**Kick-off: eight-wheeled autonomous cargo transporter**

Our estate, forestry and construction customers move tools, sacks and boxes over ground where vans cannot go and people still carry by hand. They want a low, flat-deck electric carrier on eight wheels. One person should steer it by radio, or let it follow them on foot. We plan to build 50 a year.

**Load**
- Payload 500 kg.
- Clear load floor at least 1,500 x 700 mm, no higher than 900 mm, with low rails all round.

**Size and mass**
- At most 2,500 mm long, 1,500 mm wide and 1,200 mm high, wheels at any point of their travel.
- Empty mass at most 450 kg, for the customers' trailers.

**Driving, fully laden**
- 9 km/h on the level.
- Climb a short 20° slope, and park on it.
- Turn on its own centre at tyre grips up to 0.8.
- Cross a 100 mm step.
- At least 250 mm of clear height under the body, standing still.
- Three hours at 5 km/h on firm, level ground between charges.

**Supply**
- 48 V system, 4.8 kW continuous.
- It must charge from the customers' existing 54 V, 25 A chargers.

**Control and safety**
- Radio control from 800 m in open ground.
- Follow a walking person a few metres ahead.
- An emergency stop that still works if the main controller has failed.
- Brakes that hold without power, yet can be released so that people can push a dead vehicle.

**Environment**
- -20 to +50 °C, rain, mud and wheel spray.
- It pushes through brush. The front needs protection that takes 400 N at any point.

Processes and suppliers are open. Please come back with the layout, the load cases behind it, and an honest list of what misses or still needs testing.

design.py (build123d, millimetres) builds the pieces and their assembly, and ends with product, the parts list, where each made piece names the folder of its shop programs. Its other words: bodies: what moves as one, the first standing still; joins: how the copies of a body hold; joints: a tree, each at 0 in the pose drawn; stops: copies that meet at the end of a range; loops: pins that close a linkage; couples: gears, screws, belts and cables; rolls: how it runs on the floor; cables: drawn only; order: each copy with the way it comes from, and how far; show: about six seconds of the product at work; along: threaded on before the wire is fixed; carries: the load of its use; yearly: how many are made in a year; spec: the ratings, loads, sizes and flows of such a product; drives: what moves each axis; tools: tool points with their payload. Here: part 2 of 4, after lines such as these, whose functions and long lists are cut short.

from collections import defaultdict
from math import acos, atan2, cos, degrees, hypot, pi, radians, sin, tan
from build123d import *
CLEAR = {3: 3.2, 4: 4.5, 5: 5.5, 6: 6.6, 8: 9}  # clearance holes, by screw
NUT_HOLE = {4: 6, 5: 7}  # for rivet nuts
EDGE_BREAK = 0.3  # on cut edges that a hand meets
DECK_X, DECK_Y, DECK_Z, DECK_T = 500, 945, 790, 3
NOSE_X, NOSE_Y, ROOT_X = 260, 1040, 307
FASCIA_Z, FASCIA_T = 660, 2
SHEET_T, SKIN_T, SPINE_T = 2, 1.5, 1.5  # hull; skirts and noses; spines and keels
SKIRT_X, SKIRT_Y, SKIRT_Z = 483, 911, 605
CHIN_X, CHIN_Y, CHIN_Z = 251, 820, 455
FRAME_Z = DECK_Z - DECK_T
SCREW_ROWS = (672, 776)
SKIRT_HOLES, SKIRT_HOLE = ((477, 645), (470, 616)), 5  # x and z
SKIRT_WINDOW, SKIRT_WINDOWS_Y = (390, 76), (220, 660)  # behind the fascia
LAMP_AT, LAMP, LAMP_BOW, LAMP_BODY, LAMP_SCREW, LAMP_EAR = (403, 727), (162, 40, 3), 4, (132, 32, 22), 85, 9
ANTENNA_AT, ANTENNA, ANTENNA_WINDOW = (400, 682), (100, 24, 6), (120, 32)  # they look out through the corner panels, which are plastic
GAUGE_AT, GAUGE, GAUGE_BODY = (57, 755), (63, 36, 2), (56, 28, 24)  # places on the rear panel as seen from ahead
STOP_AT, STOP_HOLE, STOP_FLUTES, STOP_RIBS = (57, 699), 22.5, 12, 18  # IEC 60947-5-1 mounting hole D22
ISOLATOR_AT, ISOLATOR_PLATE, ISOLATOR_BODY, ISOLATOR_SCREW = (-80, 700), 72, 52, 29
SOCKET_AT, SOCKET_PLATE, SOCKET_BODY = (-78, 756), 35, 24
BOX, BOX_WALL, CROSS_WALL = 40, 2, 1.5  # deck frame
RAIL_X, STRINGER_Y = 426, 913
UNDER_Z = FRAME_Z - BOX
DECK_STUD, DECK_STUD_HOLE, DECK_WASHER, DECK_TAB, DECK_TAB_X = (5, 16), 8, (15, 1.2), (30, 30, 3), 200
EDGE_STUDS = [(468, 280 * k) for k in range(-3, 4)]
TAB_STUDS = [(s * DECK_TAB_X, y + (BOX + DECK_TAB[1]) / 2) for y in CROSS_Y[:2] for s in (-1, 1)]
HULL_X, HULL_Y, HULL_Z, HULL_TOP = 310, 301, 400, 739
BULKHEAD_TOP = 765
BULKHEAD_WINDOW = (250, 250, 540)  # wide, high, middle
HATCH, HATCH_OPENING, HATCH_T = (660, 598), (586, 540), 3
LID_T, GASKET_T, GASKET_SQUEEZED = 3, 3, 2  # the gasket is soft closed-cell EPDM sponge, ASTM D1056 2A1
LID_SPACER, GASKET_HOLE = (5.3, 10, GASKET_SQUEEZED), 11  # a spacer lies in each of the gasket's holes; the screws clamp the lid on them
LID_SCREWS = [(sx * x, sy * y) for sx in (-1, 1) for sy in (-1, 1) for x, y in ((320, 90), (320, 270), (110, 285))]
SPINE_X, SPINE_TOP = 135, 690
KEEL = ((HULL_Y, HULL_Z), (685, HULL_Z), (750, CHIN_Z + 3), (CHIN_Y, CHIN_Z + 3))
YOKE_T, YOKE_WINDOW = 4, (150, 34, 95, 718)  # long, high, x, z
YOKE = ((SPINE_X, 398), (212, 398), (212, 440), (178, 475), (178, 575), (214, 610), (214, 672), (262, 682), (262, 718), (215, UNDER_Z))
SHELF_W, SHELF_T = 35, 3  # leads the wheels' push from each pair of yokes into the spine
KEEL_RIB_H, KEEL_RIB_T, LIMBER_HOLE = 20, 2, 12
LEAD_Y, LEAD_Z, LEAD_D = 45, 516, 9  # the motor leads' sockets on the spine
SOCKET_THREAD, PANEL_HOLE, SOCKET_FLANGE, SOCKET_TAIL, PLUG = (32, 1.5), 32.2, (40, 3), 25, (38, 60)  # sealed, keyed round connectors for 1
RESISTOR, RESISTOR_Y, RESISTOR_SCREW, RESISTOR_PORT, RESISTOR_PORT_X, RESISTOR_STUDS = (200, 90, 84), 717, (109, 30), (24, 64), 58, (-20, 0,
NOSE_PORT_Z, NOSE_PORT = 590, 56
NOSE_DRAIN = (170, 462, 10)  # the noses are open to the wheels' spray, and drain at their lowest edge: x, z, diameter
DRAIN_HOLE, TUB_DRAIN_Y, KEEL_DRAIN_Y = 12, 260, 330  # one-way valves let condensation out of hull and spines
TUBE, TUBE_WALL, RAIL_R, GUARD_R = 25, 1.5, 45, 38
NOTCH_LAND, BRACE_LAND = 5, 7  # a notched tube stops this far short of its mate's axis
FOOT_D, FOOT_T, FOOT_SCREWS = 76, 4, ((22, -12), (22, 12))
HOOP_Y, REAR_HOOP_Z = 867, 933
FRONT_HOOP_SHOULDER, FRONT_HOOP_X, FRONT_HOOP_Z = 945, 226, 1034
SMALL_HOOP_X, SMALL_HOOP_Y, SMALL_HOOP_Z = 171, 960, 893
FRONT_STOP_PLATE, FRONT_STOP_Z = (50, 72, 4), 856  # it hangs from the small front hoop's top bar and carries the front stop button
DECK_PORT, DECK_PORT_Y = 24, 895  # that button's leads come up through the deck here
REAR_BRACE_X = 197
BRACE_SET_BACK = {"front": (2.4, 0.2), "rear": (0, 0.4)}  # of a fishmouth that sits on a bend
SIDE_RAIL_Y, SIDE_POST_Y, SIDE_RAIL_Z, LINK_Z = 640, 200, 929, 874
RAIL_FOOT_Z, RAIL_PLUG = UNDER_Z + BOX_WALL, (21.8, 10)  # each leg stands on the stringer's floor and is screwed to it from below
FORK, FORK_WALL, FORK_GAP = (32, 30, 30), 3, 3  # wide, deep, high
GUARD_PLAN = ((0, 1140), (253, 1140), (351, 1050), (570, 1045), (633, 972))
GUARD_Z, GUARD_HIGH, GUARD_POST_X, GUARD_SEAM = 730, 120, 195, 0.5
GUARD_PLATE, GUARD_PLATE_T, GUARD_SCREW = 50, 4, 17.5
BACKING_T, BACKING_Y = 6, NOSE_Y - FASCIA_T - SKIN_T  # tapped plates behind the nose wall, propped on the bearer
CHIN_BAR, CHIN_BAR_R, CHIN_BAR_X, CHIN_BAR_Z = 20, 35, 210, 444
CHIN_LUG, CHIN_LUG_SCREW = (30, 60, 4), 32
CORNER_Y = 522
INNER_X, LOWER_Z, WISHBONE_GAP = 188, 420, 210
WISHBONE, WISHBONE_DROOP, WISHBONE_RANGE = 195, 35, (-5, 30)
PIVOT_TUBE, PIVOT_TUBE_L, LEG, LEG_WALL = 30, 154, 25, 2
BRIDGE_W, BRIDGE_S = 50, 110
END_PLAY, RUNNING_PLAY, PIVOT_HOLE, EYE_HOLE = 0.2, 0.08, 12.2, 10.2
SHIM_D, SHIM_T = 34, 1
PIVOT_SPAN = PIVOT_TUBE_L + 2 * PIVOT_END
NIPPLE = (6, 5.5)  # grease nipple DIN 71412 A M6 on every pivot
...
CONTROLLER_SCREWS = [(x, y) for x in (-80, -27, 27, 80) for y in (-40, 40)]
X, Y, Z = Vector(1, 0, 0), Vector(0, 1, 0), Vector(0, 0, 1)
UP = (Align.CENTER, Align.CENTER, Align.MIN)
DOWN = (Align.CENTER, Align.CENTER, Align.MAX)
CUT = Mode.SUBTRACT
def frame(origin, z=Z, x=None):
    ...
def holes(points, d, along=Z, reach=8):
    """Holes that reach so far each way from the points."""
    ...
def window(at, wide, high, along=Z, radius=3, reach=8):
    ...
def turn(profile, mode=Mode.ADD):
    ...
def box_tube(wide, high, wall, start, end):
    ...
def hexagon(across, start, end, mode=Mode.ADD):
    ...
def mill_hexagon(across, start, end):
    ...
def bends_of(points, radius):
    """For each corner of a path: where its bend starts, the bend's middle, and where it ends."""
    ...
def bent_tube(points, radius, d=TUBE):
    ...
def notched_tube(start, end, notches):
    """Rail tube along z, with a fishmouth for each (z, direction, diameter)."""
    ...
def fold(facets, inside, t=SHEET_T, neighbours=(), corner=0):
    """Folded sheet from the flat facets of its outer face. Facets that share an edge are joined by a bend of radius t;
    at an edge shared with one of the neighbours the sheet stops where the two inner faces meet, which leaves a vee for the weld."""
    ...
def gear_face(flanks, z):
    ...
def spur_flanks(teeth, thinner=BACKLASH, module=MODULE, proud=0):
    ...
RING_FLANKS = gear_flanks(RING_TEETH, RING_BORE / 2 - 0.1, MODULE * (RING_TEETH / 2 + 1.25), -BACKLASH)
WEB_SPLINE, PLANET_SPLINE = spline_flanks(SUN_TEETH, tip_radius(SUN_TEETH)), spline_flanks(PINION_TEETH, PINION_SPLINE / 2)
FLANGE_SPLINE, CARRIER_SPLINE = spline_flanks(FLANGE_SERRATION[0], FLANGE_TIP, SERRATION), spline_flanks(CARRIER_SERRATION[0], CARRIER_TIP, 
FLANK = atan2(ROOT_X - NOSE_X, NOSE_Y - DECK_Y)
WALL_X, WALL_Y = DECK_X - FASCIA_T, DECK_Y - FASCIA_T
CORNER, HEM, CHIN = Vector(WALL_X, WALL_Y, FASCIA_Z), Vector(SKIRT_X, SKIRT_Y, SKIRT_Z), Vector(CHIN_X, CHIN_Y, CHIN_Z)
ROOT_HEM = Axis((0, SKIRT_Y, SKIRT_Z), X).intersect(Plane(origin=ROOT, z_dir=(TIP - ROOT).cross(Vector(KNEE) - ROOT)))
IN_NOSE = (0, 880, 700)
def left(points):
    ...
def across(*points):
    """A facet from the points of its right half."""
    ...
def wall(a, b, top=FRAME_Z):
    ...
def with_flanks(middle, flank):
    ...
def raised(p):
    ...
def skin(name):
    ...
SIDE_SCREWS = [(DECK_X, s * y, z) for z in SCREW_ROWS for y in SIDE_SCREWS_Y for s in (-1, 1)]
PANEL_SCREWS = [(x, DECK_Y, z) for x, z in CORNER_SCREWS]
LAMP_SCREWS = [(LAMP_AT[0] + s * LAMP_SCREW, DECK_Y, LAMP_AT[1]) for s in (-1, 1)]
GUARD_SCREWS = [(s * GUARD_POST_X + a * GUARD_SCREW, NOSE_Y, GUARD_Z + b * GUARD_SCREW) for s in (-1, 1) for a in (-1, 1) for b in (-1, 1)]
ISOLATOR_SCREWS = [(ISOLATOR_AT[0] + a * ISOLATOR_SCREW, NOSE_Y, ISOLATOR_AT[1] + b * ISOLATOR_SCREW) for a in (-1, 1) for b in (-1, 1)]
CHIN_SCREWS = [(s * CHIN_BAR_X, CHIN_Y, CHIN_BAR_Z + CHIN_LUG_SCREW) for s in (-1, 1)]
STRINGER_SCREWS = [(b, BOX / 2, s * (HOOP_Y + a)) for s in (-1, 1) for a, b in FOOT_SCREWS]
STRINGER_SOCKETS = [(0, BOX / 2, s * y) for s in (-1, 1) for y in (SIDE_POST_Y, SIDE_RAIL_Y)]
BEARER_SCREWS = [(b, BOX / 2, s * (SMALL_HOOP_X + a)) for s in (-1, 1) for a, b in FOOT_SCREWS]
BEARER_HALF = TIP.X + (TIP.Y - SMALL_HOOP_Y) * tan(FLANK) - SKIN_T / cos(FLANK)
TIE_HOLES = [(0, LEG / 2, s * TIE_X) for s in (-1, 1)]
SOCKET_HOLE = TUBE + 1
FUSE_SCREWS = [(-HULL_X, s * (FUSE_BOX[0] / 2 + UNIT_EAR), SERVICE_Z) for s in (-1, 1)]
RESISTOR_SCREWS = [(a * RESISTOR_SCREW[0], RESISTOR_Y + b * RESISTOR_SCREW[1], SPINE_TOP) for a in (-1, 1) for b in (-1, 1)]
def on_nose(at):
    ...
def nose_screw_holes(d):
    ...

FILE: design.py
def make_nose_bearer():
    with BuildPart() as p:
        box_tube(BOX, BOX, BOX_WALL, -BEARER_HALF - BOX, BEARER_HALF + BOX)
        for s in (-1, 1):
            split(bisect_by=Plane(origin=(0, 0, s * BEARER_HALF), z_dir=(sin(FLANK), 0, s * cos(FLANK))), keep=Keep.BOTTOM)
        holes(BEARER_SCREWS, NUT_HOLE[5], Y)
    return p.part


def make_tub():
    y = HULL_Y - SHEET_T
    with BuildPart() as p:
        fold(with_flanks(across((HULL_X, -y, HULL_Z), (HULL_X, y, HULL_Z)), wall((HULL_X, -y, HULL_Z), (HULL_X, y, HULL_Z), HULL_TOP)), (0, 0, HULL_TOP))
        holes([(0, s * TUB_DRAIN_Y, HULL_Z) for s in (-1, 1)], DRAIN_HOLE)
        holes(FUSE_SCREWS, NUT_HOLE[4], X)
        holes([(HULL_X, 0, SERVICE_Z)], VENT_HOLE, X)
        with BuildSketch(Plane.YZ.offset(-HULL_X)):
            with Locations((0, SERVICE_Z)):
                RectangleRounded(*FUSE_PORT, 4)
        extrude(amount=SHEET_T, mode=CUT)
    return p.part


DRIVE_HOLES = [(s * DRIVE_AT[0] + a * DRIVE_SCREWS[0], DRIVE_AT[1] + b * DRIVE_SCREWS[1]) for s in (-1, 1) for a in (-1, 1) for b in (-1, 1)]


def make_bulkhead():
    with BuildPart() as p:
        with BuildSketch():
            with Locations((0, (HULL_Z + BULKHEAD_TOP) / 2)):
                RectangleRounded(2 * HULL_X, BULKHEAD_TOP - HULL_Z, 2 * SHEET_T)
        extrude(amount=SHEET_T)
        window((0, BULKHEAD_WINDOW[2]), *BULKHEAD_WINDOW[:2], radius=20)
        holes(DRIVE_HOLES, NUT_HOLE[4])
    return p.part


def hatch_plate(t, screw_hole, opening=True, play=0):
    with BuildSketch() as outline:
        RectangleRounded(HATCH[0], HATCH[1] - play, 8)
        if opening:
            RectangleRounded(*HATCH_OPENING, 8, mode=CUT)
        with Locations(*LID_SCREWS):
            Circle(screw_hole / 2, mode=CUT)
    extrude(outline.sketch, amount=t)


def make_hatch_ring():
    with BuildPart() as p:
        hatch_plate(HATCH_T, NUT_HOLE[5])
    return p.part


def make_lid_gasket():
    with BuildPart() as p:
        hatch_plate(GASKET_T, GASKET_HOLE, play=6)
    return p.part


def make_lid():
    with BuildPart() as p:
        hatch_plate(LID_T, 6, opening=False, play=6)
    return p.part


def make_lid_rib():
    with BuildPart() as p:
        box_tube(BOX, BOX, BOX_WALL, -HULL_X, HULL_X)
    return p.part


def make_spine_wall():
    """Drawn in the yz plane."""
    with BuildPart() as p:
        with BuildSketch(Plane.YZ):
            Polygon(*KEEL, (CHIN_Y, SPINE_TOP - SPINE_T), (HULL_Y, SPINE_TOP - SPINE_T), align=None)
            with Locations(*[(CORNER_Y + s * LEAD_Y, LEAD_Z) for s in (-1, 1)]):
                Circle(PANEL_HOLE / 2, mode=CUT)
        extrude(amount=SPINE_T / 2, both=True)
    return p.part


def make_spine_roof():
    with BuildPart() as p:
        with Locations((0, (HULL_Y + CHIN_Y) / 2, SPINE_TOP)):
            Box(2 * SPINE_X - SPINE_T, CHIN_Y - HULL_Y, SPINE_T, align=DOWN)
        window((RESISTOR_PORT_X, RESISTOR_Y, SPINE_TOP), *RESISTOR_PORT)
        holes(RESISTOR_SCREWS, NUT_HOLE[4])
    return p.part


def make_keel():
    x = SPINE_X - SPINE_T
    with BuildPart() as p:
        fold([across((x, *a), (x, *b)) for a, b in zip(KEEL, KEEL[1:])], (0, CORNER_Y, SKIRT_Z), SPINE_T)
        holes([(0, KEEL_DRAIN_Y, HULL_Z)], DRAIN_HOLE)
    return p.part


def make_keel_rib():
    with BuildPart() as p:
        with BuildSketch():
            Rectangle(2 * (SPINE_X - SPINE_T), KEEL_RIB_H, align=(Align.CENTER, Align.MIN))
            Circle(LIMBER_HOLE / 2, mode=CUT)
        extrude(amount=KEEL_RIB_T / 2, both=True)
    return p.part


def make_yoke():
    half = [(SPINE_X, SPINE_TOP), *YOKE]
    with BuildPart() as p:
        with BuildSketch() as outline:
            Polygon(*half, *[(-x, z) for x, z in half[::-1]], align=None)
            fillet([v for v in outline.vertices() if abs(v.X) > SPINE_X + 1], 14)
            with Locations(*[(s * INNER_X, LOWER_Z + dz) for s in (-1, 1) for dz in (0, WISHBONE_GAP)]):
                Circle(PIVOT_HOLE / 2, mode=CUT)
            with Locations(*[(s * YOKE_WINDOW[2], YOKE_WINDOW[3]) for s in (-1, 1)]):
                SlotOverall(*YOKE_WINDOW[:2], mode=CUT)
        extrude(amount=YOKE_T / 2, both=True)
    return p.part


def make_yoke_shelf():
    with BuildPart() as p:
        Box(SHELF_W, PIVOT_SPAN, SHELF_T)
    return p.part


def make_shock_tower():
    with BuildPart() as p:
        box_tube(BRIDGE_W, LEG, LEG_WALL, -PIVOT_SPAN / 2, PIVOT_SPAN / 2)
    return p.part


def make_battery_stop():
    with BuildPart() as p:
        box_tube(LEG, LEG, LEG_WALL, -STOP_L / 2, STOP_L / 2)
        holes(TIE_HOLES, NUT_HOLE[5], Y)
    return p.part


def make_battery_chock():
    with BuildPart() as p:
        box_tube(CHOCK, CHOCK, CROSS_WALL, -CHOCK_L / 2, CHOCK_L / 2)
    return p.part


def make_side_skirt():
    with BuildPart() as p:
        skin("side")
        holes(SIDE_SCREWS, NUT_HOLE[4], X)
        holes([(x, y, FRAME_Z) for x, y in EDGE_STUDS], DECK_STUD_HOLE)
        with BuildSketch(Plane.YZ.offset(WALL_X)):
            with Locations(*[(s * y, sum(SCREW_ROWS) / 2) for y in SKIRT_WINDOWS_Y for s in (-1, 1)]):
                RectangleRounded(*SKIRT_WINDOW, 20)
        extrude(amount=-SKIN_T, mode=CUT)
    return p.part


def make_corner_skirt_right():
    slope = Vector(0, WALL_Y - SKIRT_Y, FASCIA_Z - SKIRT_Z)
    with BuildPart() as p:
        skin("corner")
        holes(PANEL_SCREWS + LAMP_SCREWS, NUT_HOLE[4], Y)
        window((LAMP_AT[0], DECK_Y, LAMP_AT[1]), LAMP_BODY[0] + 2, LAMP_BODY[1] + 2, Y)
        window((ANTENNA_AT[0], DECK_Y, ANTENNA_AT[1]), *ANTENNA_WINDOW, Y)
        holes([Vector(x, SKIRT_Y, SKIRT_Z) + slope * ((z - SKIRT_Z) / slope.Z) for x, z in SKIRT_HOLES], SKIRT_HOLE, slope.cross(X))
    return p.part


def make_corner_skirt_left():
    return mirror(make_corner_skirt_right(), Plane.YZ)


def make_nose_wall():
    """One wall serves both ends: it has the guard's holes and the switches' openings."""
    with BuildPart() as p:
        skin("nose wall")
        nose_screw_holes(NUT_HOLE[4])
        holes(ISOLATOR_SCREWS, NUT_HOLE[4], Y)
        holes(GUARD_SCREWS, CLEAR[6], Y)
        holes([on_nose(STOP_AT)], STOP_HOLE, Y)
        holes([on_nose(ISOLATOR_AT)], ISOLATOR_BODY + 2, Y)
        holes([on_nose(SOCKET_AT)], SOCKET_BODY + 6, Y)
        window(on_nose(GAUGE_AT), GAUGE_BODY[0] + 6, GAUGE_BODY[1] + 6, Y)
    return p.part


def make_nose_skirt():
    with BuildPart() as p:
        skin("nose skirt")
    return p.part


def make_chin():
    with BuildPart() as p:
        skin("chin")
    return p.part


def make_nose_back():
    with BuildPart() as p:
        skin("nose back")
        holes([(0, CHIN_Y, NOSE_PORT_Z)], NOSE_PORT, Y)
        for foot, hem in ((CHIN, ROOT_HEM), left([CHIN, ROOT_HEM])):
            holes([hem], 10, (hem - foot).cross(Z))  # corner relief
        holes(CHIN_SCREWS, NUT_HOLE[5], Y)
        holes([(s * NOSE_DRAIN[0], CHIN_Y, NOSE_DRAIN[1]) for s in (-1, 1)], NOSE_DRAIN[2], Y)
    return p.part


# ================================================================ deck and fascias
def make_deck():
    quarter = [(DECK_X, DECK_Y), (ROOT_X, DECK_Y), (NOSE_X, NOSE_Y)]
    half = [(x, -y) for x, y in quarter[::-1]] + quarter
    with BuildPart() as p:
        with BuildSketch() as outline:
            Polygon(*half, *[(-x, -y) for x, y in half], align=None)
            fillet(outline.vertices(), 2)
        extrude(amount=DECK_T)
        holes([(s * RAIL_X, y) for s in (-1, 1) for _, _, y in STRINGER_SOCKETS], SOCKET_HOLE + 1)
        holes([(s * RAIL_X + x, y) for s in (-1, 1) for x, _, y in STRINGER_SCREWS] + [(x, s * SMALL_HOOP_Y + y) for s in (-1, 1) for y, _, x in BEARER_SCREWS], CLEAR[6])
        holes([(s * x, s * y) for s in (-1, 1) for x, y in EDGE_STUDS + TAB_STUDS], DECK_STUD[0])
        holes([(0, DECK_PORT_Y)], DECK_PORT)
    return p.part


def make_side_fascia():
    with BuildPart() as p:
        with BuildSketch(Plane.YZ.offset(WALL_X)):
            with Locations((0, (FASCIA_Z + FRAME_Z) / 2)):
                Rectangle(2 * DECK_Y, FRAME_Z - FASCIA_Z)
        extrude(amount=FASCIA_T)
        holes(SIDE_SCREWS, CLEAR[4], X)
    return p.part


def corner_panel():
    with Locations(((ROOT_X + WALL_X) / 2, DECK_Y - FASCIA_T / 2, (FASCIA_Z + FRAME_Z) / 2)):
        Box(WALL_X - ROOT_X - 0.4, FASCIA_T, FRAME_Z - FASCIA_Z)
    holes(PANEL_SCREWS, CLEAR[4], Y)


def make_rear_panel():
    with BuildPart() as p:
        corner_panel()
    return p.part


def make_lamp_panel():
    with BuildPart() as p:
        corner_panel()
        holes(LAMP_SCREWS, CLEAR[4], Y)
        window((LAMP_AT[0], DECK_Y, LAMP_AT[1]), LAMP_BODY[0] + 1, LAMP_BODY[1] + 1, Y)
    return p.part


def nose_fascia():
    tip, root = Vector(NOSE_X, NOSE_Y, FASCIA_Z), Vector(ROOT_X, DECK_Y, FASCIA_Z)
    fold(with_flanks(across(tip, raised(tip)), wall(root, tip)), IN_NOSE, FASCIA_T)
    nose_screw_holes(CLEAR[4])


def make_front_fascia():
    with BuildPart() as p:
        nose_fascia()
        holes(GUARD_SCREWS, CLEAR[5], Y)
    return p.part


def make_rear_fascia():
    with BuildPart() as p:
        nose_fascia()
        holes(ISOLATOR_SCREWS, CLEAR[4], Y)
        holes([on_nose(STOP_AT)], STOP_HOLE, Y)
        holes([on_nose(ISOLATOR_AT)], ISOLATOR_BODY + 1, Y)
        holes([on_nose(SOCKET_AT)], SOCKET_BODY + 0.3, Y)
        window(on_nose(GAUGE_AT), GAUGE_BODY[0] + 0.3, GAUGE_BODY[1] + 0.3, Y, radius=1)
    return p.part


# ================================================================ rails and guard
def arch(*half):
    """A hoop's corners in the xz plane, from those of its right half."""
    return [(x, 0, z) for x, z in half] + [(-x, 0, z) for x, z in half[::-1]]


FOOT_Z = DECK_Z + FOOT_T
FRONT_HOOP = arch((RAIL_X, FOOT_Z), (RAIL_X, FRONT_HOOP_SHOULDER), (FRONT_HOOP_X, FRONT_HOOP_Z))
REAR_HOOP = arch((RAIL_X, FOOT_Z), (RAIL_X, REAR_HOOP_Z))
SMALL_HOOP = arch((SMALL_HOOP_X, FOOT_Z), (SMALL_HOOP_X, SMALL_HOOP_Z))
SIDE_RAIL = arch((SIDE_RAIL_Y, RAIL_FOOT_Z), (SIDE_RAIL_Y, SIDE_RAIL_Z))
GUARD_JOINT = Vector(GUARD_PLAN[2]) + (Vector(GUARD_PLAN[3]) - Vector(GUARD_PLAN[2])) * GUARD_SEAM - Z * GUARD_HIGH / 2
GUARD_BOW = across(GUARD_JOINT, *[(x, y, -GUARD_HIGH / 2) for x, y in GUARD_PLAN[3:]], *[(x, y, GUARD_HIGH / 2) for x, y in GUARD_PLAN[:0:-1]])
GUARD_BAR = across(GUARD_JOINT, *[(x, y, -GUARD_HIGH / 2) for x, y in GUARD_PLAN[2:0:-1]])
CHIN_BAR_PATH = across((CHIN_BAR_X, CHIN_Y, CHIN_BAR_Z), (CHIN_BAR_X, 960, CHIN_BAR_Z), (170, 1080, 550), (120, GUARD_PLAN[0][1], GUARD_Z - (GUARD_HIGH + TUBE + CHIN_BAR) / 2))
LINK_L = HOOP_Y - SIDE_RAIL_Y - TUBE / 2 - FORK_GAP - FORK_WALL
FORK_BOLT = FORK_WALL + FORK_GAP + TUBE / 2
LINK_BOLT_HOLES = [(s * RAIL_X, 0, LINK_Z) for s in (-1, 1)]
# Notched tubes: start, end, fishmouths.
SIDE_POST = (NOTCH_LAND, SIDE_RAIL_Z - RAIL_FOOT_Z, [(0, X, TUBE)])
RAIL_LINK = (NOTCH_LAND, LINK_L, [(0, X, TUBE)])
GUARD_POST = (NOTCH_LAND, GUARD_HIGH - NOTCH_LAND, [(0, X, TUBE), (GUARD_HIGH, X, TUBE)])
GUARD_STAY = (NOTCH_LAND, GUARD_PLAN[0][1] - NOSE_Y - GUARD_PLATE_T, [(0, X, TUBE)])
FRONT_STOP = frame((0, SMALL_HOOP_Y + TUBE / 2 + FRONT_STOP_PLATE[2], FRONT_STOP_Z), Y, -X)  # on the plate's face, y up


def bend_of(path, corner, y):
    """The middle of a hoop's bend, and the tube's direction there."""
    start, middle, end = bends_of(path, RAIL_R)[corner]
    return middle + Y * y, (end - start).normalized()


def brace(end, side):
    """The tube from a large hoop's top bar to the bend of the small hoop: its place, and its start, end and fishmouths."""
    top, top_way = bend_of(FRONT_HOOP, 1 + (side < 0), HOOP_Y) if end == "front" else (Vector(side * REAR_BRACE_X, HOOP_Y, REAR_HOOP_Z), X)
    foot, foot_way = bend_of(SMALL_HOOP, side < 0, SMALL_HOOP_Y)
    plane, length, (upper, lower) = Plane(origin=top, x_dir=X.cross(foot - top), z_dir=foot - top), (foot - top).length, BRACE_SET_BACK[end]
    local = lambda v: Vector(v.dot(plane.x_dir), v.dot(plane.y_dir), v.dot(plane.z_dir))
    return Location(plane), (upper + BRACE_LAND, length - lower - BRACE_LAND, [(upper, local(top_way), TUBE), (length - lower, local(foot_way), TUBE)])


def make_notched(tube):
    with BuildPart() as p:
        notched_tube(*tube)
    return p.part


def make_side_post():
    return make_notched(SIDE_POST)


def make_rail_link():
    return make_notched(RAIL_LINK)


def make_guard_post():
    return make_notched(GUARD_POST)


def make_guard_stay():
    return make_notched(GUARD_STAY)


def make_front_brace_right():
    return make_notched(brace("front", 1)[1])


def make_front_brace_left():
    return make_notched(brace("front", -1)[1])


def make_rear_brace_left():
    return make_notched(brace("rear", 1)[1])


def make_rear_brace_right():
    return make_notched(brace("rear", -1)[1])


def make_front_hoop():
    with BuildPart() as p:
        bent_tube(FRONT_HOOP, RAIL_R)
        holes(LINK_BOLT_HOLES, CLEAR[6], X, TUBE)
    return p.part


def make_rear_hoop():
    with BuildPart() as p:
        bent_tube(REAR_HOOP, RAIL_R)
        holes(LINK_BOLT_HOLES, CLEAR[6], X, TUBE)
    return p.part


def make_small_hoop():
    with BuildPart() as p:
        bent_tube(SMALL_HOOP, RAIL_R)
    return p.part


def make_side_rail():
    with BuildPart() as p:
        bent_tube(SIDE_RAIL, RAIL_R)
    return p.part


def make_rail_plug():
    with BuildPart() as p:
        Cylinder(RAIL_PLUG[0] / 2, RAIL_PLUG[1], align=UP)
        Hole(4)
    return p.part


def make_guard_bow():
    with BuildPart() as p:
        bent_tube(GUARD_BOW, GUARD_R)
    return p.part


def make_guard_bar():
    with BuildPart() as p:
        bent_tube(GUARD_BAR, GUARD_R)
    return p.part


def make_chin_bar():
    with BuildPart() as p:
        bent_tube(CHIN_BAR_PATH, CHIN_BAR_R, CHIN_BAR)
    return p.part


FOOT_HOLE, FOOT_SINK = 5.8, 11.2  # ISO 10642 M5


def make_hoop_foot():
    with BuildPart() as p:
        Cylinder(FOOT_D / 2, FOOT_T, align=DOWN)
        with Locations(*FOOT_SCREWS):
            CounterSinkHole(FOOT_HOLE / 2, FOOT_SINK / 2, counter_sink_angle=90)
        Hole(4)  # vents the tube
    return p.part


def make_fork():
    wide, deep, high = FORK
    root, tip = (wide / 2, 0, -high / 2), (wide / 2, deep, -high / 2)
    with BuildPart() as p:
        fold(with_flanks(across(root, (wide / 2, 0, high / 2)), wall(root, tip, high / 2)), (0, deep / 2, 0), FORK_WALL, corner=5)
        holes([(0, FORK_BOLT, 0)], CLEAR[6], X, wide)
    return p.part


def make_stop_plate():
    """Drawn from the button's hole, with its face on z = 0; its back lies against the hoop's top bar."""
    wide, high, t = FRONT_STOP_PLATE
    with BuildPart() as p:
        with BuildSketch():
            with Locations((0, SMALL_HOOP_Z + 8 - high / 2 - FRONT_STOP_Z)):
                RectangleRounded(wide, high, 6)
            Circle(STOP_HOLE / 2, mode=CUT)
        extrude(amount=-t)
    return p.part


def make_guard_plate():
    with BuildPart() as p:
        with BuildSketch():
            RectangleRounded(GUARD_PLATE, GUARD_PLATE, 3)
            with GridLocations(2 * GUARD_SCREW, 2 * GUARD_SCREW, 2, 2):
                Circle(CLEAR[5] / 2, mode=CUT)
            Circle(4, mode=CUT)  # vents the stay
        extrude(amount=GUARD_PLATE_T)
    return p.part


def make_guard_backing():
    with BuildPart() as p:
        with BuildSketch():
            RectangleRounded(GUARD_PLATE, GUARD_PLATE, 3)
            with GridLocations(2 * GUARD_SCREW, 2 * GUARD_SCREW, 2, 2):
                Circle(2.5, mode=CUT)
        extrude(amount=BACKING_T)
    return p.part


def make_guard_gusset():
    """Drawn in the yz plane, from the nose bearer to the backing."""
    back, front = SMALL_HOOP_Y + BOX / 2, BACKING_Y - BACKING_T
    with BuildPart() as p:
        with BuildSketch(Plane.YZ):
            Polygon((back, UNDER_Z + 3), (front, GUARD_Z - BOX / 2), (front, GUARD_Z + BOX / 2), (back, FRAME_Z - 3), align=None)
        extrude(amount=GUARD_PLATE_T / 2, both=True)
    return p.part


def make_chin_lug():
    wide, high, t = CHIN_LUG
    with BuildPart() as p:
        with BuildSketch():
            with Locations((0, CHIN_LUG_SCREW / 2)):
                RectangleRounded(wide, high, 10)
            with Locations((0, CHIN_LUG_SCREW), (0, 0)):
                Circle(3, mode=CUT)
        extrude(amount=t)
    return p.part


# ================================================================ suspension
LEG_LAND, ARM_LAND = 9, 4  # the notched ends stop this far from the pivots
LEG_Y = (PIVOT_TUBE_L - LEG) / 2 - 2
BRIDGE_HALF = LEG_Y - LEG / 2
WEB_X = ARM_X - POST[0] / 2

ARM_GUARD_R = (ARM_DEEP + ARM_GUARD_T) / 2
ARM_GUARD_W = MOTOR_X - MOTOR_PLATE_T - ARM_GUARD_X


def make_turned(profile):
    with BuildPart() as p:
        turn(profile)
    return p.part


def make_greased(profile, d, nipple_z=0):
    """A pivot's tube, tapped on +y for its grease nipple."""
    with BuildPart() as p:
        turn(profile)
        holes([(0, d / 2, nipple_z)], NIPPLE[0], Y, d / 2)
    return p.part


def make_pivot_barrel():
    return make_greased(PIVOT_BARREL, PIVOT_TUBE)


def make_arm_boss():
    """Its z runs outboard."""
    return make_greased(ARM_BOSS, BOSS_NECK, BOSS_NIPPLE_Z)


def make_bush():
    return make_turned(BUSH)


def make_arm_bush():
    return make_turned(ARM_BUSH)


def make_pivot_shim():
    with BuildPart() as p:
        Cylinder(SHIM_D / 2, SHIM_T, align=UP)
        Hole(PIVOT_HOLE / 2 + 0.15)
    return p.part


def make_nipple():
    d, long = NIPPLE
    with BuildPart() as p:
        turn([(1, -long), (d / 2, -long, 0.5), (d / 2, 3), (2.4, 3), (2.4, 5.5), (3.25, 7), (3.25, 8.5), (2, 10.5), (0, 10.5), (0, 8), (1, 8)])
        hexagon(7, 0, 3)
    return p.part


def make_long_sleeve():
    return make_turned(LONG_SLEEVE)


def make_short_sleeve():
    with BuildPart() as p:
        turn(SHORT_SLEEVE)
        turn(WAIST, CUT)
        fillet([edge for edge in p.edges().filter_by(GeomType.CIRCLE) if abs(edge.radius - SLEEVE_WAIST / 2) < 0.01], WAIST_R)
    return p.part


def make_eye_sleeve():
    return make_turned(EYE_SLEEVE)


def make_shock_sleeve():
    return make_turned(SHOCK_SLEEVE)


def make_wishbone_leg():
    """The hole takes the lead's guide on the lower wishbones; on the upper ones it faces down, as a drain."""
    with BuildPart() as p:
        box_tube(LEG, LEG, LEG_WALL, LEG_LAND, WISHBONE - LEG_LAND)
        holes([(0, 0, 0), (0, 0, WISHBONE)], PIVOT_TUBE, X, LEG)
        holes([(0, -LEG / 2, CLIP_S)], CLIP_HOLE, Y)
    return p.part


def make_wishbone_bridge():
    with BuildPart() as p:
        box_tube(BRIDGE_W, LEG, LEG_WALL, -BRIDGE_HALF, BRIDGE_HALF)
    return p.part


def lug_shoulder(foot):
    """Where the flank that rises from this end of the foot meets the lug's round."""
    lean = atan2(LUG_HIGH, foot) - acos(LUG_R / hypot(LUG_HIGH, foot))
    return LUG_R * cos(lean), LUG_HIGH - LUG_R * sin(lean)


def make_lug(toe=LUG_BASE / 2):
    with BuildPart() as p:
        with BuildSketch():
            x, y = lug_shoulder(LUG_BASE / 2)
            with BuildLine():
                Polyline((-x, y), (-LUG_BASE / 2, 0), (toe, 0), lug_shoulder(toe))
                ThreePointArc(lug_shoulder(toe), (0, LUG_HIGH + LUG_R), (-x, y))
            make_face()
            with Locations((0, LUG_HIGH)):
                Circle(LUG_HOLE / 2, mode=CUT)
        extrude(amount=LUG_T / 2, both=True)
    return p.part


def make_post():
    with BuildPart() as p:
        box_tube(*POST, POST_WALL, *POST_Z)
    return p.part


def make_post_cap():
    with BuildPart() as p:
        with BuildSketch():
            RectangleRounded(POST[0] - POST_WALL, POST[1] - POST_WALL, 3)
            Circle(BUFFER_STUD[0] / 2, mode=CUT)
        extrude(amount=POST_CAP_T)
    return p.part


def make_buffer():
    (d, high), (stud, long) = BUFFER, BUFFER_STUD
    return make_turned([(0, -long), (stud / 2, -long), (stud / 2, 0), (d / 2, 0), (d / 2, high, 2), (0, high)])


def make_clevis_web():
    """Its length sets the ears' distance."""
    half = [(POST[1] / 2 + 5, -WEB_BELOW), (PIVOT_SPAN / 2, 4 - EAR), (PIVOT_SPAN / 2, EAR - 4), (POST[1] / 2 + 5, WEB_ABOVE)]
    with BuildPart() as p:
        with BuildSketch():
            Polygon(*half, *[(-x, y) for x, y in half[::-1]], align=None)
        extrude(amount=WEB_T)
    return p.part


def make_clevis_gusset():
    """Drawn from the web's back. It slides over the post, and its inner corners clear the web's weld."""
    root, side, deep = PIVOT_SPAN / 2 - GUSSET_T, POST[1] / 2 + 0.2, POST[0]
    half = [(deep, side), (GUSSET_SNIPE, side), (0, side + GUSSET_SNIPE), (0, root), (GUSSET_SNIPE, root), (deep + GUSSET_COLLAR, side + GUSSET_COLLAR)]
    with BuildPart() as p:
        with BuildSketch():
            Polygon(*[(x, -y) for x, y in half], *half[::-1], align=None)
        extrude(amount=GUSSET_T / 2, both=True)
    return p.part


def make_clevis_ear():
    """It laps half of the web's end, which leaves a corner for the weld."""
    with BuildPart() as p:
        with BuildSketch():
            Circle(EAR)
            Rectangle(WEB_X - WEB_T / 2 - OUTER_X, 2 * EAR, align=(Align.MIN, Align.CENTER))
            Circle(PIVOT_HOLE / 2, mode=CUT)
        extrude(amount=EAR_T / 2, both=True)
    return p.part


def make_cheek():
    with BuildPart() as p:
        with BuildSketch():
            with Locations((0, (CHEEK[1] + CHEEK[2]) / 2)):
                RectangleRounded(2 * CHEEK[0], CHEEK[2] - CHEEK[1], EAR)
        extrude(amount=CHEEK_T)
        holes([(s * ARM_PIVOT_Y, ARM_PIVOT_Z) for s in (-1, 1)], PIVOT_HOLE)
    return p.part


def make_cheek_spacer():
    """Along z from the post; its underside is -y."""
    with BuildPart() as p:
        box_tube(*CHEEK_SPACER, POST_WALL, 0, CHEEK_SPACER_L)
        holes([(0, -CHEEK_SPACER[1] / 2, CHEEK_SPACER_L / 2)], SPACER_VENT, Y)
    return p.part


def make_arm_lug():
    return make_lug(ARM_LUG_TOE)


def make_arm_tube():
    """Along z from the pivot; its inboard side is -x."""
    with BuildPart() as p:
        box_tube(ARM_WIDE, ARM_DEEP, ARM_WALL, ARM_LAND, ARM + ARM_NOSE)
        holes([(0, 0, 0)], BOSS_D, X, ARM_WIDE)
        holes([(0, 0, ARM)], ARM_NUT_HOLE, X, ARM_WIDE)
        holes([(-ARM_WIDE / 2, 0, ARM_LEAD_S)], ARM_LEAD_HOLE, X)
    return p.part


def make_motor_plate():
    with BuildPart() as p:
        Cylinder(MOTOR_PLATE_D / 2, MOTOR_PLATE_T, align=DOWN)
        Hole(PILOT_D / 2)
        holes(MOTOR_BOLTS, CLEAR[8])
    return p.part


def make_strap(start, end, wide):
    """Flat bar bent into a U round the arm's end."""
    with BuildPart() as p:
        with BuildSketch():
            for r, mode in ((ARM_GUARD_R + ARM_GUARD_T / 2, Mode.ADD), (ARM_GUARD_R - ARM_GUARD_T / 2, CUT)):
                with Locations((end, 0)):
                    Circle(r, mode=mode)
                    Rectangle(end - start, 2 * r, align=(Align.MAX, Align.CENTER), mode=mode)
        extrude(amount=wide / 2, both=True)
    return p.part


def make_arm_guard():
    return make_strap(*ARM_GUARD_S, ARM_GUARD_W)


def make_arm_end():
    return make_strap(*ARM_END_S, ARM_WIDE)


# Struts and shocks are oil-damped air springs and stand along z from the lower eye. A negative chamber takes their preload away; rubber cushions inside end their strokes.
# Empty, the arms ride 4 degrees and the wishbones 5 degrees off their droop stops; laden, 14 and 16. An arm bottoms at 2.4 times the laden wheel's load.
NECK = 28


def strut_eye(z, wide):
    with Locations(frame((0, 0, z), X)):
        Cylinder(EYE_R, wide)
    holes([(0, 0, z)], EYE_HOLE, X, wide)


def make_barrel(d, lengths, eye):
    top = lengths[2] - NECK - 1
    with BuildPart() as p:
        turn([(0, 8), (6, 8), (6, NECK), (d / 2, NECK, 2), (d / 2, top, 1), (d / 2 - 3, top), (d / 2 - 3, top - 6), (d / 2 - 1.5, top - 6), (d / 2 - 1.5, NECK + 6), (0, NECK + 6)])
        strut_eye(0, eye)
    return p.part


def make_plunger(d, lengths, eye):
    longest, drawn, shortest = lengths
    foot, shoulder = NECK + 6 + drawn - shortest, shortest - NECK - 7 - (longest - drawn)
    with BuildPart() as p:
        turn([(0, foot), (d / 2 - 1.55, foot), (d / 2 - 1.55, shoulder), (d / 2 - 3.05, shoulder), (d / 2 - 3.05, drawn - NECK, 1.5), (6, drawn - NECK), (6, drawn - 8), (0, drawn - 8)])
        strut_eye(drawn, eye)
    return p.part


STRUT, SHOCK = (STRUT_D, STRUT_L, STRUT_EYE), (SHOCK_D, SHOCK_L, SHOCK_EYE)


# ================================================================ hub motor and wheel
def keyway(key, top, start, end):
    """Through a hub, toward x, or toward -x if top is negative."""
    with Locations((top / 2, 0, start)):
        Box(abs(top), key[0] + KEY_FIT, end - start, align=UP, mode=CUT)


def shaft_slot(z, wide, long, floor):
    """Milled from x, or from -x if its floor lies on that side."""
    with BuildSketch(Plane(origin=(floor, 0, z), x_dir=Z, z_dir=-X if floor < 0 else X)) as outline:
        SlotOverall(long, wide)
    extrude(outline.sketch, amount=25, mode=CUT)


def keyseat(key):
    return key[0] - KEY_FIT, key[2] + KEY_PLAY


def broach(flanks, start, end):
    extrude(gear_face(flanks, start), amount=end - start, dir=Z, mode=CUT)


def hob(teeth, start, end, thinner=BACKLASH, module=MODULE):
    """Cuts the gaps between the teeth out of a turned blank."""
    gaps = Face(Wire.make_circle(tip_radius(teeth, module) + 1, Plane.XY.offset(start)), [gear_face(spur_flanks(teeth, thinner, module, 0.05), start).outer_wire()])
    extrude(gaps, amount=end - start, dir=Z, mode=CUT)


def make_axle():
    """From quenched and tempered bar."""
    with BuildPart() as p:
        turn(AXLE)
        for d, start, end in AXLE_GROOVES:
            turn([(d / 2, start), (CARRIER_TIP + 1, start), (CARRIER_TIP + 1, end), (d / 2, end)], CUT)
        shaft_slot(KEY_Z, *keyseat(KEY), 15 - KEY_DEPTH)
        shaft_slot(SPIDER_KEY_Z, *keyseat(MOTOR_KEY), MOTOR_KEY_DEPTH - SPIDER_BORE / 2)
        shaft_slot(PORT_Z, *PORT, 0)
        holes([(-10, 0, BRAKE_LEAD_Z)], BRAKE_LEAD_HOLE, X)
        for serration in (FLANGE_SERRATION, CARRIER_SERRATION):
            hob(*serration, SERRATION_PLAY, SERRATION)
    return p.part


def make_axle_flange():
    with BuildPart() as p:
        turn(FLANGE)
        holes(MOTOR_BOLTS, 8, reach=FLANGE_T)
        broach(FLANGE_SPLINE, 0, FLANGE_SERRATION[2])
    return p.part


def make_hub_cover():
    wide, deep = RIB_GROOVE
    floor, edge, clear = DRUM_D / 2 - deep, DRUM_D / 2 - EDGE_BREAK, DRUM_D / 2 + EDGE_BREAK
    with BuildPart() as p:
        turn(COVER)
        for z in RIB_GROOVES:
            turn([(floor, z), (edge, z), (clear, z - 2 * EDGE_BREAK), (clear, z + wide + 2 * EDGE_BREAK), (edge, z + wide), (floor, z + wide)], CUT)
        holes([(x, y, SPLIT_Z) for x, y in COVER_SCREWS], 5, reach=SHELL_FLANGE_T)
    return p.part


def make_hub_shell():
    ledge = [(x, y, RING_Z + RING_FLANGE_T) for x, y in RING_SCREWS]
    with BuildPart() as p:
        turn(SHELL)
        holes([(x, y, SPLIT_Z) for x, y in COVER_SCREWS], CLEAR[5], reach=SHELL_FLANGE_T)
        holes(ledge, 5, reach=RING_TAP)
        holes(ledge, 4.2, reach=RING_DRILL)
        with Locations(*[frame((x, y, HUB_FACE_Z - HUB_WALL), -Z) for x, y in WHEEL_BOLTS]):
            CounterSinkHole(STUD_KNURL / 2, STUD_HEAD / 2, HUB_WALL, counter_sink_angle=90)
    return p.part


def make_gear_cover():
    return make_turned(GEAR_COVER)


def make_seal_ring():
    return make_turned(SEAL_RING)


def make_hub_plug():
    (d, _), (head, high) = HUB_PLUG, HUB_PLUG_HEAD
    with BuildPart() as p:
        turn([(0, -HUB_PLUG_L), (d / 2, -HUB_PLUG_L, 1), (d / 2, 0), (head / 2, 0), (head / 2, high, 1), (0, high)])
        hexagon(17, high - 6, high, CUT)
    return p.part


SPIDER_TAP, SPIDER_DRILL = 7, 11


def make_spider():
    with BuildPart() as p:
        turn(SPIDER)
        holes([(x, y, SPIDER_Z) for x, y in HALL_SCREWS], 3, reach=SPIDER_TAP)
        holes([(x, y, SPIDER_Z) for x, y in HALL_SCREWS], 2.5, reach=SPIDER_DRILL)
        holes([(-PHASE_HOLE_X, 0, SPIDER_WEB_Z[1])], PHASE_HOLE, reach=SPIDER_WEB_Z[1] - SPIDER_WEB_Z[0])
        keyway(MOTOR_KEY, SPIDER_BORE / 2 + MOTOR_KEYWAY, SPIDER_WEB_Z[0], SPIDER_END)
        shaft_slot(STATOR_KEY_Z, *keyseat(MOTOR_KEY), STATOR_BORE / 2 - MOTOR_KEY_DEPTH)
    return p.part


def rotor_holes(z, out):
    """Vents and screw holes of a disc whose outer face lies at z."""
    holes([(x, y, z) for x, y in ROTOR_VENTS], ROTOR_VENT)
    with Locations(*[frame((x, y, z), out) for x, y in ROTOR_SCREWS]):
        CounterSinkHole(CLEAR[3] / 2, ROTOR_SINK / 2, ROTOR_T, counter_sink_angle=90)


def make_rotor_cap():
    with BuildPart() as p:
        turn(ROTOR_CAP)
        mill_hexagon(BRAKE_HEX, BRAKE_DISC_Z, BRAKE_HEX_END)
        rotor_holes(CAP_BEARING_Z, -Z)
    return p.part


def make_rotor_web():
    with BuildPart() as p:
        turn(ROTOR_WEB)
        rotor_holes(SPLIT_Z, Z)
        broach(WEB_SPLINE, SUN_Z, GEAR_COVER_Z)
    return p.part


def make_sun():
    with BuildPart() as p:
        turn(SUN)
        hob(SUN_TEETH, 0, SUN_L)
    return p.part


def make_planet():
    """It is hobbed on a splined mandrel, so that one tooth lies in line with one of its pinion's. A jig's pins in the timing holes hold that tooth outward until the sun is in mesh."""
    with BuildPart() as p:
        turn(PLANET)
        broach(PLANET_SPLINE, PLANET_RECESS[1], PLANET_W)
        holes([(TIMING_R, 0)], TIMING_HOLE, reach=PLANET_W)
        hob(PLANET_TEETH, 0, PLANET_W)
    return p.part


def make_planet_pinion():
    with BuildPart() as p:
        turn(PINION)
        hob(PINION_TEETH, 0, PINION_W)
    return p.part


def make_ring_gear():
    with BuildPart() as p:
        turn(RING)
        with Locations(*[frame(at, -Z) for at in RING_SCREWS]):
            CounterSinkHole(CLEAR[5] / 2, FOOT_SINK / 2, RING_FLANGE_T, counter_sink_angle=90)
        broach(RING_FLANKS, 0, RING_W)
    return p.part


def make_planet_pin():
    return make_turned(PLANET_PIN)


def make_carrier():
    with BuildPart() as p:
        with BuildSketch() as outline:
            Circle(CARRIER_HUB)
            for angle in PLANET_ANGLES:
                with Locations(polar(PLANET_ORBIT / 2, angle)):
                    SlotCenterToCenter(PLANET_ORBIT, 2 * CARRIER_LOBE, rotation=angle)
            fillet([v for v in outline.vertices() if abs(hypot(v.X, v.Y) - CARRIER_HUB) < 0.01 and v.Y ** 2 > 1], 8)
        extrude(amount=CARRIER_T)
        holes([polar(PLANET_ORBIT, a) for a in PLANET_ANGLES], PLANET_PIN_D, reach=CARRIER_T)
        holes([(0, 0)], CARRIER_BORE, reach=CARRIER_T)
        broach(CARRIER_SPLINE, 0, CARRIER_T)
    return p.part


def make_hall_board():
    with BuildPart() as p:
        Cylinder(HALL_D / 2, BOARD_T, align=UP)
        Hole(HALL_BORE / 2)
        holes(HALL_SCREWS, CLEAR[3])
    return p.part


def make_rim_half(depth):
    """Spun cup: its disc stands on z = 0, the tyre's bead lies against the flange at z = depth."""
    r, t = RIM_D / 2, RIM_T
    with BuildPart() as p:
        with BuildSketch(Plane.XZ) as section:
            Polygon((HUB_PILOT / 2, 0), (r, 0), (r, depth), (RIM_FLANGE / 2, depth), (RIM_FLANGE / 2, depth + t), (r - t, depth + t), (r - t, t), (HUB_PILOT / 2, t), align=None)
            for corner, radius in (((r, 0), DISC_R + t), ((r - t, t), DISC_R), ((r, depth), RIM_R), ((r - t, depth + t), RIM_R + t)):
                fillet(section.vertices().sort_by_distance((*corner, 0))[0], radius)
        revolve(axis=Axis.Z)
        holes(WHEEL_BOLTS, WHEEL_HOLE)
        holes(RIM_SCREWS, CLEAR[6])
    return p.part


def make_inner_rim():
    return make_rim_half(RIM_DEPTH["inner"])


def make_outer_rim():
    with BuildPart() as p:
        add(make_rim_half(RIM_DEPTH["outer"]))
        holes([(-RIM_D / 2, 0, VALVE_Z)], VALVE_HOLE, X)
    return p.part


def make_tyre():
    r, bead, half, lip = TYRE_BORE / 2, RIM_W / 2, TYRE_W / 2, RIM_FLANGE / 2 + 0.5
    side = [(r, bead - TYRE_BEAD), (r, bead), (lip, bead), (lip, half - 2), (150, half), (TYRE_R - 2, half - 3), (TYRE_R, 30)]
    lining = [(TYRE_R - 10, half - 10), (lip + 10, half - 8), (lip + 4, bead - TYRE_BEAD)]
    with BuildPart() as p:
        with BuildSketch(Plane.XZ) as section:
            Polygon(*[(x, -z) for x, z in side], *side[::-1], *lining[::-1], *[(x, -z) for x, z in lining], align=None)
            for corner, radius in ((side[1], RIM_R + 0.5), (side[3], 11), (side[4], 300), (side[5], 24), (side[6], 300), (lining[0], 20)):
                fillet([v for v in section.vertices() if hypot(v.X - corner[0], abs(v.Y) - corner[1]) < 0.01], radius)
        revolve(axis=Axis.Z)
    return p.part


def make_valve():
    neck, foot = VALVE_HOLE / 2 + 0.3, VALVE_FOOT / 2
    return make_turned([(1.5, -4), (foot, -4, 1), (foot, 0), (neck, 0), (neck, RIM_T + 0.3), (neck + 0.4, RIM_T + 0.8), (3.8, 9), (3.8, 24, 0.5), (0, 24), (0, 20), (1.5, 20)])


def stator_tooth():
    return [(STATOR_BORE / 2 + 4, -4.5), (66, -4.5), (67.5, -10.3), (STATOR_D / 2 + 1, -10.3), (STATOR_D / 2 + 1, 10.3), (67.5, 10.3), (66, 4.5), (STATOR_BORE / 2 + 4, 4.5)]

def make_stator_core():
    with BuildPart() as p:
        with BuildSketch():
            Circle(STATOR_BORE / 2 + 6)
            with PolarLocations(0, SLOTS):
                Polygon(*stator_tooth(), align=None)
            Circle(STATOR_D / 2, mode=Mode.INTERSECT)
            Circle(STATOR_BORE / 2, mode=CUT)
        extrude(amount=STACK)
        keyway(MOTOR_KEY, -STATOR_BORE / 2 - MOTOR_KEYWAY, 0, STACK)
        with Locations(*[Rot(0, 0, angle) * Pos(LATCH_R + LATCH[0] / 2, 0, 0) for angle in LATCH_ANGLES]):
            Box(2 * LATCH[0], LATCH[1] + 0.1, LATCH[2], align=UP, mode=CUT)
    return p.part


def make_hall_latch():
    """Its legs pass through the Hall board; they are drawn up to its face."""
    with BuildPart() as p:
        Box(*LATCH, align=UP)
        with GridLocations(0, LATCH_PITCH, 1, 3):
            Box(0.4, 0.4, STACK_Z - SPIDER_Z, align=DOWN)
    return p.part


def make_winding():
    """The phases end on the outboard end turns of three neighbouring coils."""
    inside, outside = COIL_R
    with BuildPart() as p:
        with PolarLocations((inside + outside) / 2, SLOTS):
            Box(outside - inside, 17.6, STACK + 2 * END_TURN)
            Box(outside - inside, 9, STACK, mode=CUT)
        turn([(52, -STACK / 2 - 4), (55, -STACK / 2 - 4), (55, -STACK / 2 - 1), (52, -STACK / 2 - 1)])  # star ring
    return p.part


ROTOR_TAPS = [((s * x, s * y), z, z + s * ROTOR_LAND[1]) for s, z in zip((1, -1), ROTOR_Z) for x, y in ROTOR_SCREWS]  # place, from, to


def make_magnet_ring():
    """Each end has a land with five tapped holes, and a lip."""
    inside, (bore, long), (seat, outside, high) = STATOR_D / 2 + 0.6, ROTOR_LAND, ROTOR_LIP
    end = lambda z, s: [(ROTOR_BORE / 2, z + s * long), (bore / 2, z + s * long), (bore / 2, z), (seat / 2, z), (seat / 2, z - s * high, 0.3), (outside / 2, z - s * high),
                        (outside / 2, z + s * 2), (ROTOR_D / 2, z + s * 3.5)]
    with BuildPart() as p:
        turn(end(ROTOR_Z[0], 1) + end(ROTOR_Z[1], -1)[::-1])
        with Locations((0, 0, STACK_Z)), PolarLocations(inside + 2, POLES):
            Box(4, 19, STACK, align=UP)
        holes([(*at, z) for at, z, _ in ROTOR_TAPS], 3, reach=long)
    return p.part


def make_brake_body():
    """Once the brake is home, its pair is drawn out of the axle's cross hole, laid in the groove and plugged in at the groove's end."""
    start, plate, (reach, wide, deep) = MAIN_BEARING_END, BRAKE_DISC_Z + BRAKE_DISC_T + 0.3, BRAKE_GROOVE
    with BuildPart() as p:
        turn([(15, start), (19, start), (19, start + 1), (57, start + 1, 1), (57, plate + 2.8, 0.5), (30, plate + 2.8), (30, plate), (49, plate), (49, BRAKE_END), (15, BRAKE_END)])
        keyway(KEY, KEYWAY_TOP, start, BRAKE_END)
        with Locations((0, 0, start)):
            Box(reach, wide, deep, align=(Align.MAX, Align.CENTER, Align.MIN), mode=CUT)
    return p.part


def make_brake_disc():
    with BuildPart() as p:
        turn([(20, BRAKE_DISC_Z), (47, BRAKE_DISC_Z), (47, BRAKE_DISC_Z + BRAKE_DISC_T), (20, BRAKE_DISC_Z + BRAKE_DISC_T)])
        hexagon(BRAKE_HEX + 0.1, BRAKE_DISC_Z, BRAKE_DISC_Z + BRAKE_DISC_T, CUT)
    return p.part


def make_needle_cage():
    """Drawn as a plain ring with its running play."""
    bore, outside, wide = NEEDLES
    return make_turned(ring_profile(bore + 0.03, outside - 0.03, wide, 0.3))


def make_circlip():
    with BuildPart() as p:
        add(make_washer(*CIRCLIP))
        Box(CIRCLIP[1], 3, CIRCLIP[2], align=(Align.MAX, Align.CENTER, Align.MIN), mode=CUT)
    return p.part


def make_wheel_stud():
    """The knurl's ridges, which cut into the shell, are drawn as a plain press seat."""
    seat = STUD_KNURL / 2 + 0.02
    return make_turned([(0, 0), (STUD_HEAD / 2, 0), (seat, STUD_HEAD / 2 - seat), (seat, HUB_WALL - 0.5), (5, HUB_WALL), (5, WHEEL_STUD, 1), (0, WHEEL_STUD)])


def make_washer_nut(d, across, high, collar, washer):
    """A nylon-insert nut that turns on its own captive washer."""
    wide, thick = washer
    with BuildPart() as p:
        Cylinder(wide / 2, thick, align=UP)
        hexagon(across, thick, thick + high)
        Cylinder(across * 0.46, thick + collar, align=UP)
        Hole(d / 2)
        holes([(0, 0)], 1.06 * d, reach=thick)
    return p.part


def make_bearing_ring(name, outer):
    bore, outside, width = BEARINGS[name]
    parting = bore / 2 + 0.16 * (outside - bore)
    seat, race = (outside / 2, parting + 0.05) if outer else (bore / 2, parting)
    return make_turned([(seat, 0, 0.4), (race, 0), (race, width), (seat, width, 0.4)])


def make_lip_seal():
    bore, outside, width = SEAL
    return make_turned([(bore / 2 + 1, 0), (outside / 2, 0), (outside / 2, width), (outside / 2 - 2, width), (outside / 2 - 2, 2), (bore / 2 + 2.5, 2), (bore / 2 + 2, 6), (bore / 2, 5)])


def make_gear_seal():
    """Its lip faces the gears."""
    bore, outside, width = GEAR_SEAL
    return make_turned([(bore / 2 + 0.5, 0), (outside / 2, 0), (outside / 2, width), (outside / 2 - 1, width), (outside / 2 - 1, 1), (bore / 2 + 1.5, 1), (bore / 2 + 1, 3.2), (bore / 2, 2.4)])


def make_o_ring(bore, cord=CORD):
    with BuildPart() as p:
        Torus((bore + cord) / 2, cord / 2)
    return p.part


def make_lead_seal():
    """Squeezed a sixth between the lead and the axle's bore."""
    return make_turned([(LEAD_D / 2, 0), (AXLE_BORE / 2 + 0.3, 0), (AXLE_BORE / 2 + 0.3, 10, 0.8), (LEAD_D / 2, 10)])


def make_key(wide, high, long):
    with BuildPart() as p:
        with BuildSketch():
            SlotOverall(long, wide)
        extrude(amount=high)
    return p.part


# ================================================================ electrics
def unit_screws(name):
    (long, _, _), places = UNITS[name]
    return [[(x + s * (long / 2 + UNIT_EAR), y) for s in (-1, 1)] for x, y in places]


def make_tray():
    with BuildPart() as p:
        with BuildSketch():
            RectangleRounded(*TRAY[:2], 10)
        extrude(amount=-TRAY[2])
        for s in (-1, 1):
            window((s * PACK_X, PACK_TERMINALS[0][1]), *TRAY_WINDOW, radius=8)
        holes([(sx * TIE_X, sy * STOP_Y) for sx in (-1, 1) for sy in (-1, 1)], 6)
        holes([at for name in UNITS for pair in unit_screws(name) for at in pair], CLINCH_HOLE)
        holes([(CONTROLLER_AT[0] + x, CONTROLLER_AT[1] + y) for x, y in CONTROLLER_SCREWS], STANDOFF_D)
    return p.part


def make_battery_pad():
    with BuildPart() as p:
        Box(*PAD, align=UP)
    return p.part


def make_controller_board():
    with BuildPart() as p:
        with BuildSketch():
            RectangleRounded(*CONTROLLER, 3)
        extrude(amount=BOARD_T)
        holes(CONTROLLER_SCREWS, CLEAR[3])
    return p.part


def make_battery():
    with BuildPart() as p:
        Box(*PACK, align=UP)
        fillet(p.edges().filter_by(Axis.Z), 8)
        with Locations(*[(x, y, PACK[2]) for x, y in PACK_TERMINALS]):
            Cylinder(12, 20, align=UP)  # plug-in terminals in insulating shrouds
        for s in (-1, 1):
            with Locations((s * PACK_HANDLE_X, 0, PACK[2])):
                Box(*PACK_HANDLE, align=DOWN, mode=CUT)
            with Locations(frame((s * PACK_HANDLE_X, 0, PACK[2] - 9), Y)):
                Cylinder(8, PACK_HANDLE[1])
        with Locations((0, PACK_TERMINALS[0][1], PACK[2])):
            Box(14, 18, 14, align=UP)  # RS485 socket
    return p.part


def make_unit(name, studs=(), fins=0):
    """A case with two ears; studs: the x of its terminals."""
    (long, wide, high), _ = UNITS[name]
    with BuildPart() as p:
        Box(long, wide, high, align=UP)
        fillet(p.edges().filter_by(Axis.Z), 4)
        Box(long + 4 * UNIT_EAR, 18, 3, align=UP)
        holes([(s * (long / 2 + UNIT_EAR), 0) for s in (-1, 1)], CLEAR[4])
        with Locations(*[(x, 0, high) for x in studs]):
            Cylinder(7, 8, align=UP)
        for k in range(fins):
            with Locations(*[(0, s * (14 + 7 * k), high) for s in (-1, 1)]):
                Box(long, 3.5, 12, mode=CUT)
    return p.part


STUDS = {"Main fuse": (-26, 26), "Contactor": (-18, 0, 18), "Busbar": (-60, -36, -12, 12, 36, 60), "Converter": (-40, -20, 40), "Radio": (-28, -10, 28), "Follow unit": (-35, -19, -3, 13, 34),
         "Brake relay": (-18, 0, 18), "Chopper": (-44, -22, 0, 22, 44), "Safety relay": (-30, 0, 30)}
DRIVE_TOP_PLUGS, DRIVE_MOTOR_PLUGS, DRIVE_PLUG_Z = (-46, -23, 23, 46, 0), (-28, 28), 24  # plus, minus, CAN in, CAN out, brake rail


def make_fuse_box():
    """Its gasket seals the port in the hull's side, through which its terminals stand; its lid opens outward."""
    long, wide, high = FUSE_BOX
    with BuildPart() as p:
        Box(long, wide, high, align=UP)
        fillet(p.edges().filter_by(Axis.Z), 4)
        Box(long + 4 * UNIT_EAR, 18, 3, align=UP)
        holes([(s * (long / 2 + UNIT_EAR), 0) for s in (-1, 1)], CLEAR[4])
        with Locations(*[(x, 0, 0) for x in FUSE_STUDS]):
            Cylinder(7, 12, align=DOWN)
    return p.part


def make_brake_resistor():
    """A duct round the heating wire, with the fan at its -x end."""
    (long, wide, high), (x, y) = RESISTOR, RESISTOR_SCREW
    with BuildPart() as p:
        Box(long, wide, high, align=UP)
        fillet(p.edges().filter_by(Axis.X).group_by(Axis.Z)[-1], 6)
        Box(2 * (x + UNIT_EAR), wide, 3, align=UP)
        holes([(s * long / 2, 0, high / 2 + 2) for s in (-1, 1)], high - 12, X, 3)
        with GridLocations(2 * x, 2 * y, 2, 2):
            Hole(CLEAR[4] / 2)
        with Locations(*[(RESISTOR_PORT_X, at, 0) for at in RESISTOR_STUDS]):
            Cylinder(7, 12, align=DOWN)
    return p.part


def make_drive():
    wide, high, deep = DRIVE
    with BuildPart() as p:
        Box(wide, high, 4, align=UP)
        Box(wide - 32, high, deep, align=UP)
        with GridLocations(2 * DRIVE_SCREWS[0], 2 * DRIVE_SCREWS[1], 2, 2):
            Hole(CLEAR[4] / 2)
        with Locations((0, 0, deep)), GridLocations(14, 0, 7, 1):
            Box(7, high, 12, mode=CUT)
        with Locations(*[frame((x, high / 2, DRIVE_PLUG_Z), Y) for x in DRIVE_TOP_PLUGS], *[frame((x, -high / 2, DRIVE_PLUG_Z), -Y) for x in DRIVE_MOTOR_PLUGS]):
            Cylinder(9, 10, align=UP)
    return p.part


def make_antenna():
    with BuildPart() as p:
        with BuildSketch():
            RectangleRounded(*ANTENNA[:2], 3)
        extrude(amount=-ANTENNA[2])
    return p.part


def make_grommet(hole, sheet, leads):
    """leads: x, y and diameter of each cable that it grips."""
    with BuildPart() as p:
        turn([(0, -sheet - 2), (hole / 2 + 0.8, -sheet - 2, 0.5), (hole / 2 + 0.8, -sheet), (hole / 2, -sheet), (hole / 2, 0), (hole / 2 + 3, 0), (hole / 2 + 3, 3, 1), (0, 3)])
        for x, y, d in leads:
            holes([(x, y)], d)
    return p.part


def make_vent():
    """It seals on the sheet with the O-ring under its head; its membrane and passages are left off."""
    r, (across, high) = VENT_THREAD[0] / 2, VENT_HEAD
    with BuildPart() as p:
        turn([(0, -VENT_L), (r, -VENT_L, 0.5), (r, 0), (0, 0)])
        hexagon(across, 0, high)
    return p.part


def make_drain_valve():
    """A duckbill that hangs under the floor; its lip inside is thin enough for water to run over."""
    r = DRAIN_HOLE / 2
    return make_turned([(r - 2, -SHEET_T - 1), (r + 0.8, -SHEET_T - 1, 0.3), (r + 0.8, -SHEET_T), (r, -SHEET_T), (r, 0), (r + 3, 0), (r + 3, 2), (r - 1, 2), (1.5, 9), (0.3, 9), (r - 2, 1)])


def make_panel_socket():
    """It seals on the sheet with the gasket under its flange."""
    r, (flange, thick) = SOCKET_THREAD[0] / 2, SOCKET_FLANGE
    return make_turned([(0, -SOCKET_TAIL), (r - 1, -SOCKET_TAIL), (r - 1, -12), (r, -12, 0.5), (r, 0), (flange / 2, 0), (flange / 2, thick, 0.5), (r, thick), (r, 15, 0.5), (0, 15)])


def make_lead_plug():
    """Its contacts are crimped on once the lead lies in the arm, and unlatch from its insert when the motor is taken off."""
    (d, long), r = PLUG, SOCKET_THREAD[0] / 2
    return make_turned([(0, 15), (r, 15), (r, 5, 0.4), (d / 2, 5, 0.5), (d / 2, 24, 0.5), (r, 24), (r, 44), (LEAD_D / 2 + 5, 48), (LEAD_D / 2 + 5, long, 2), (0, long)])
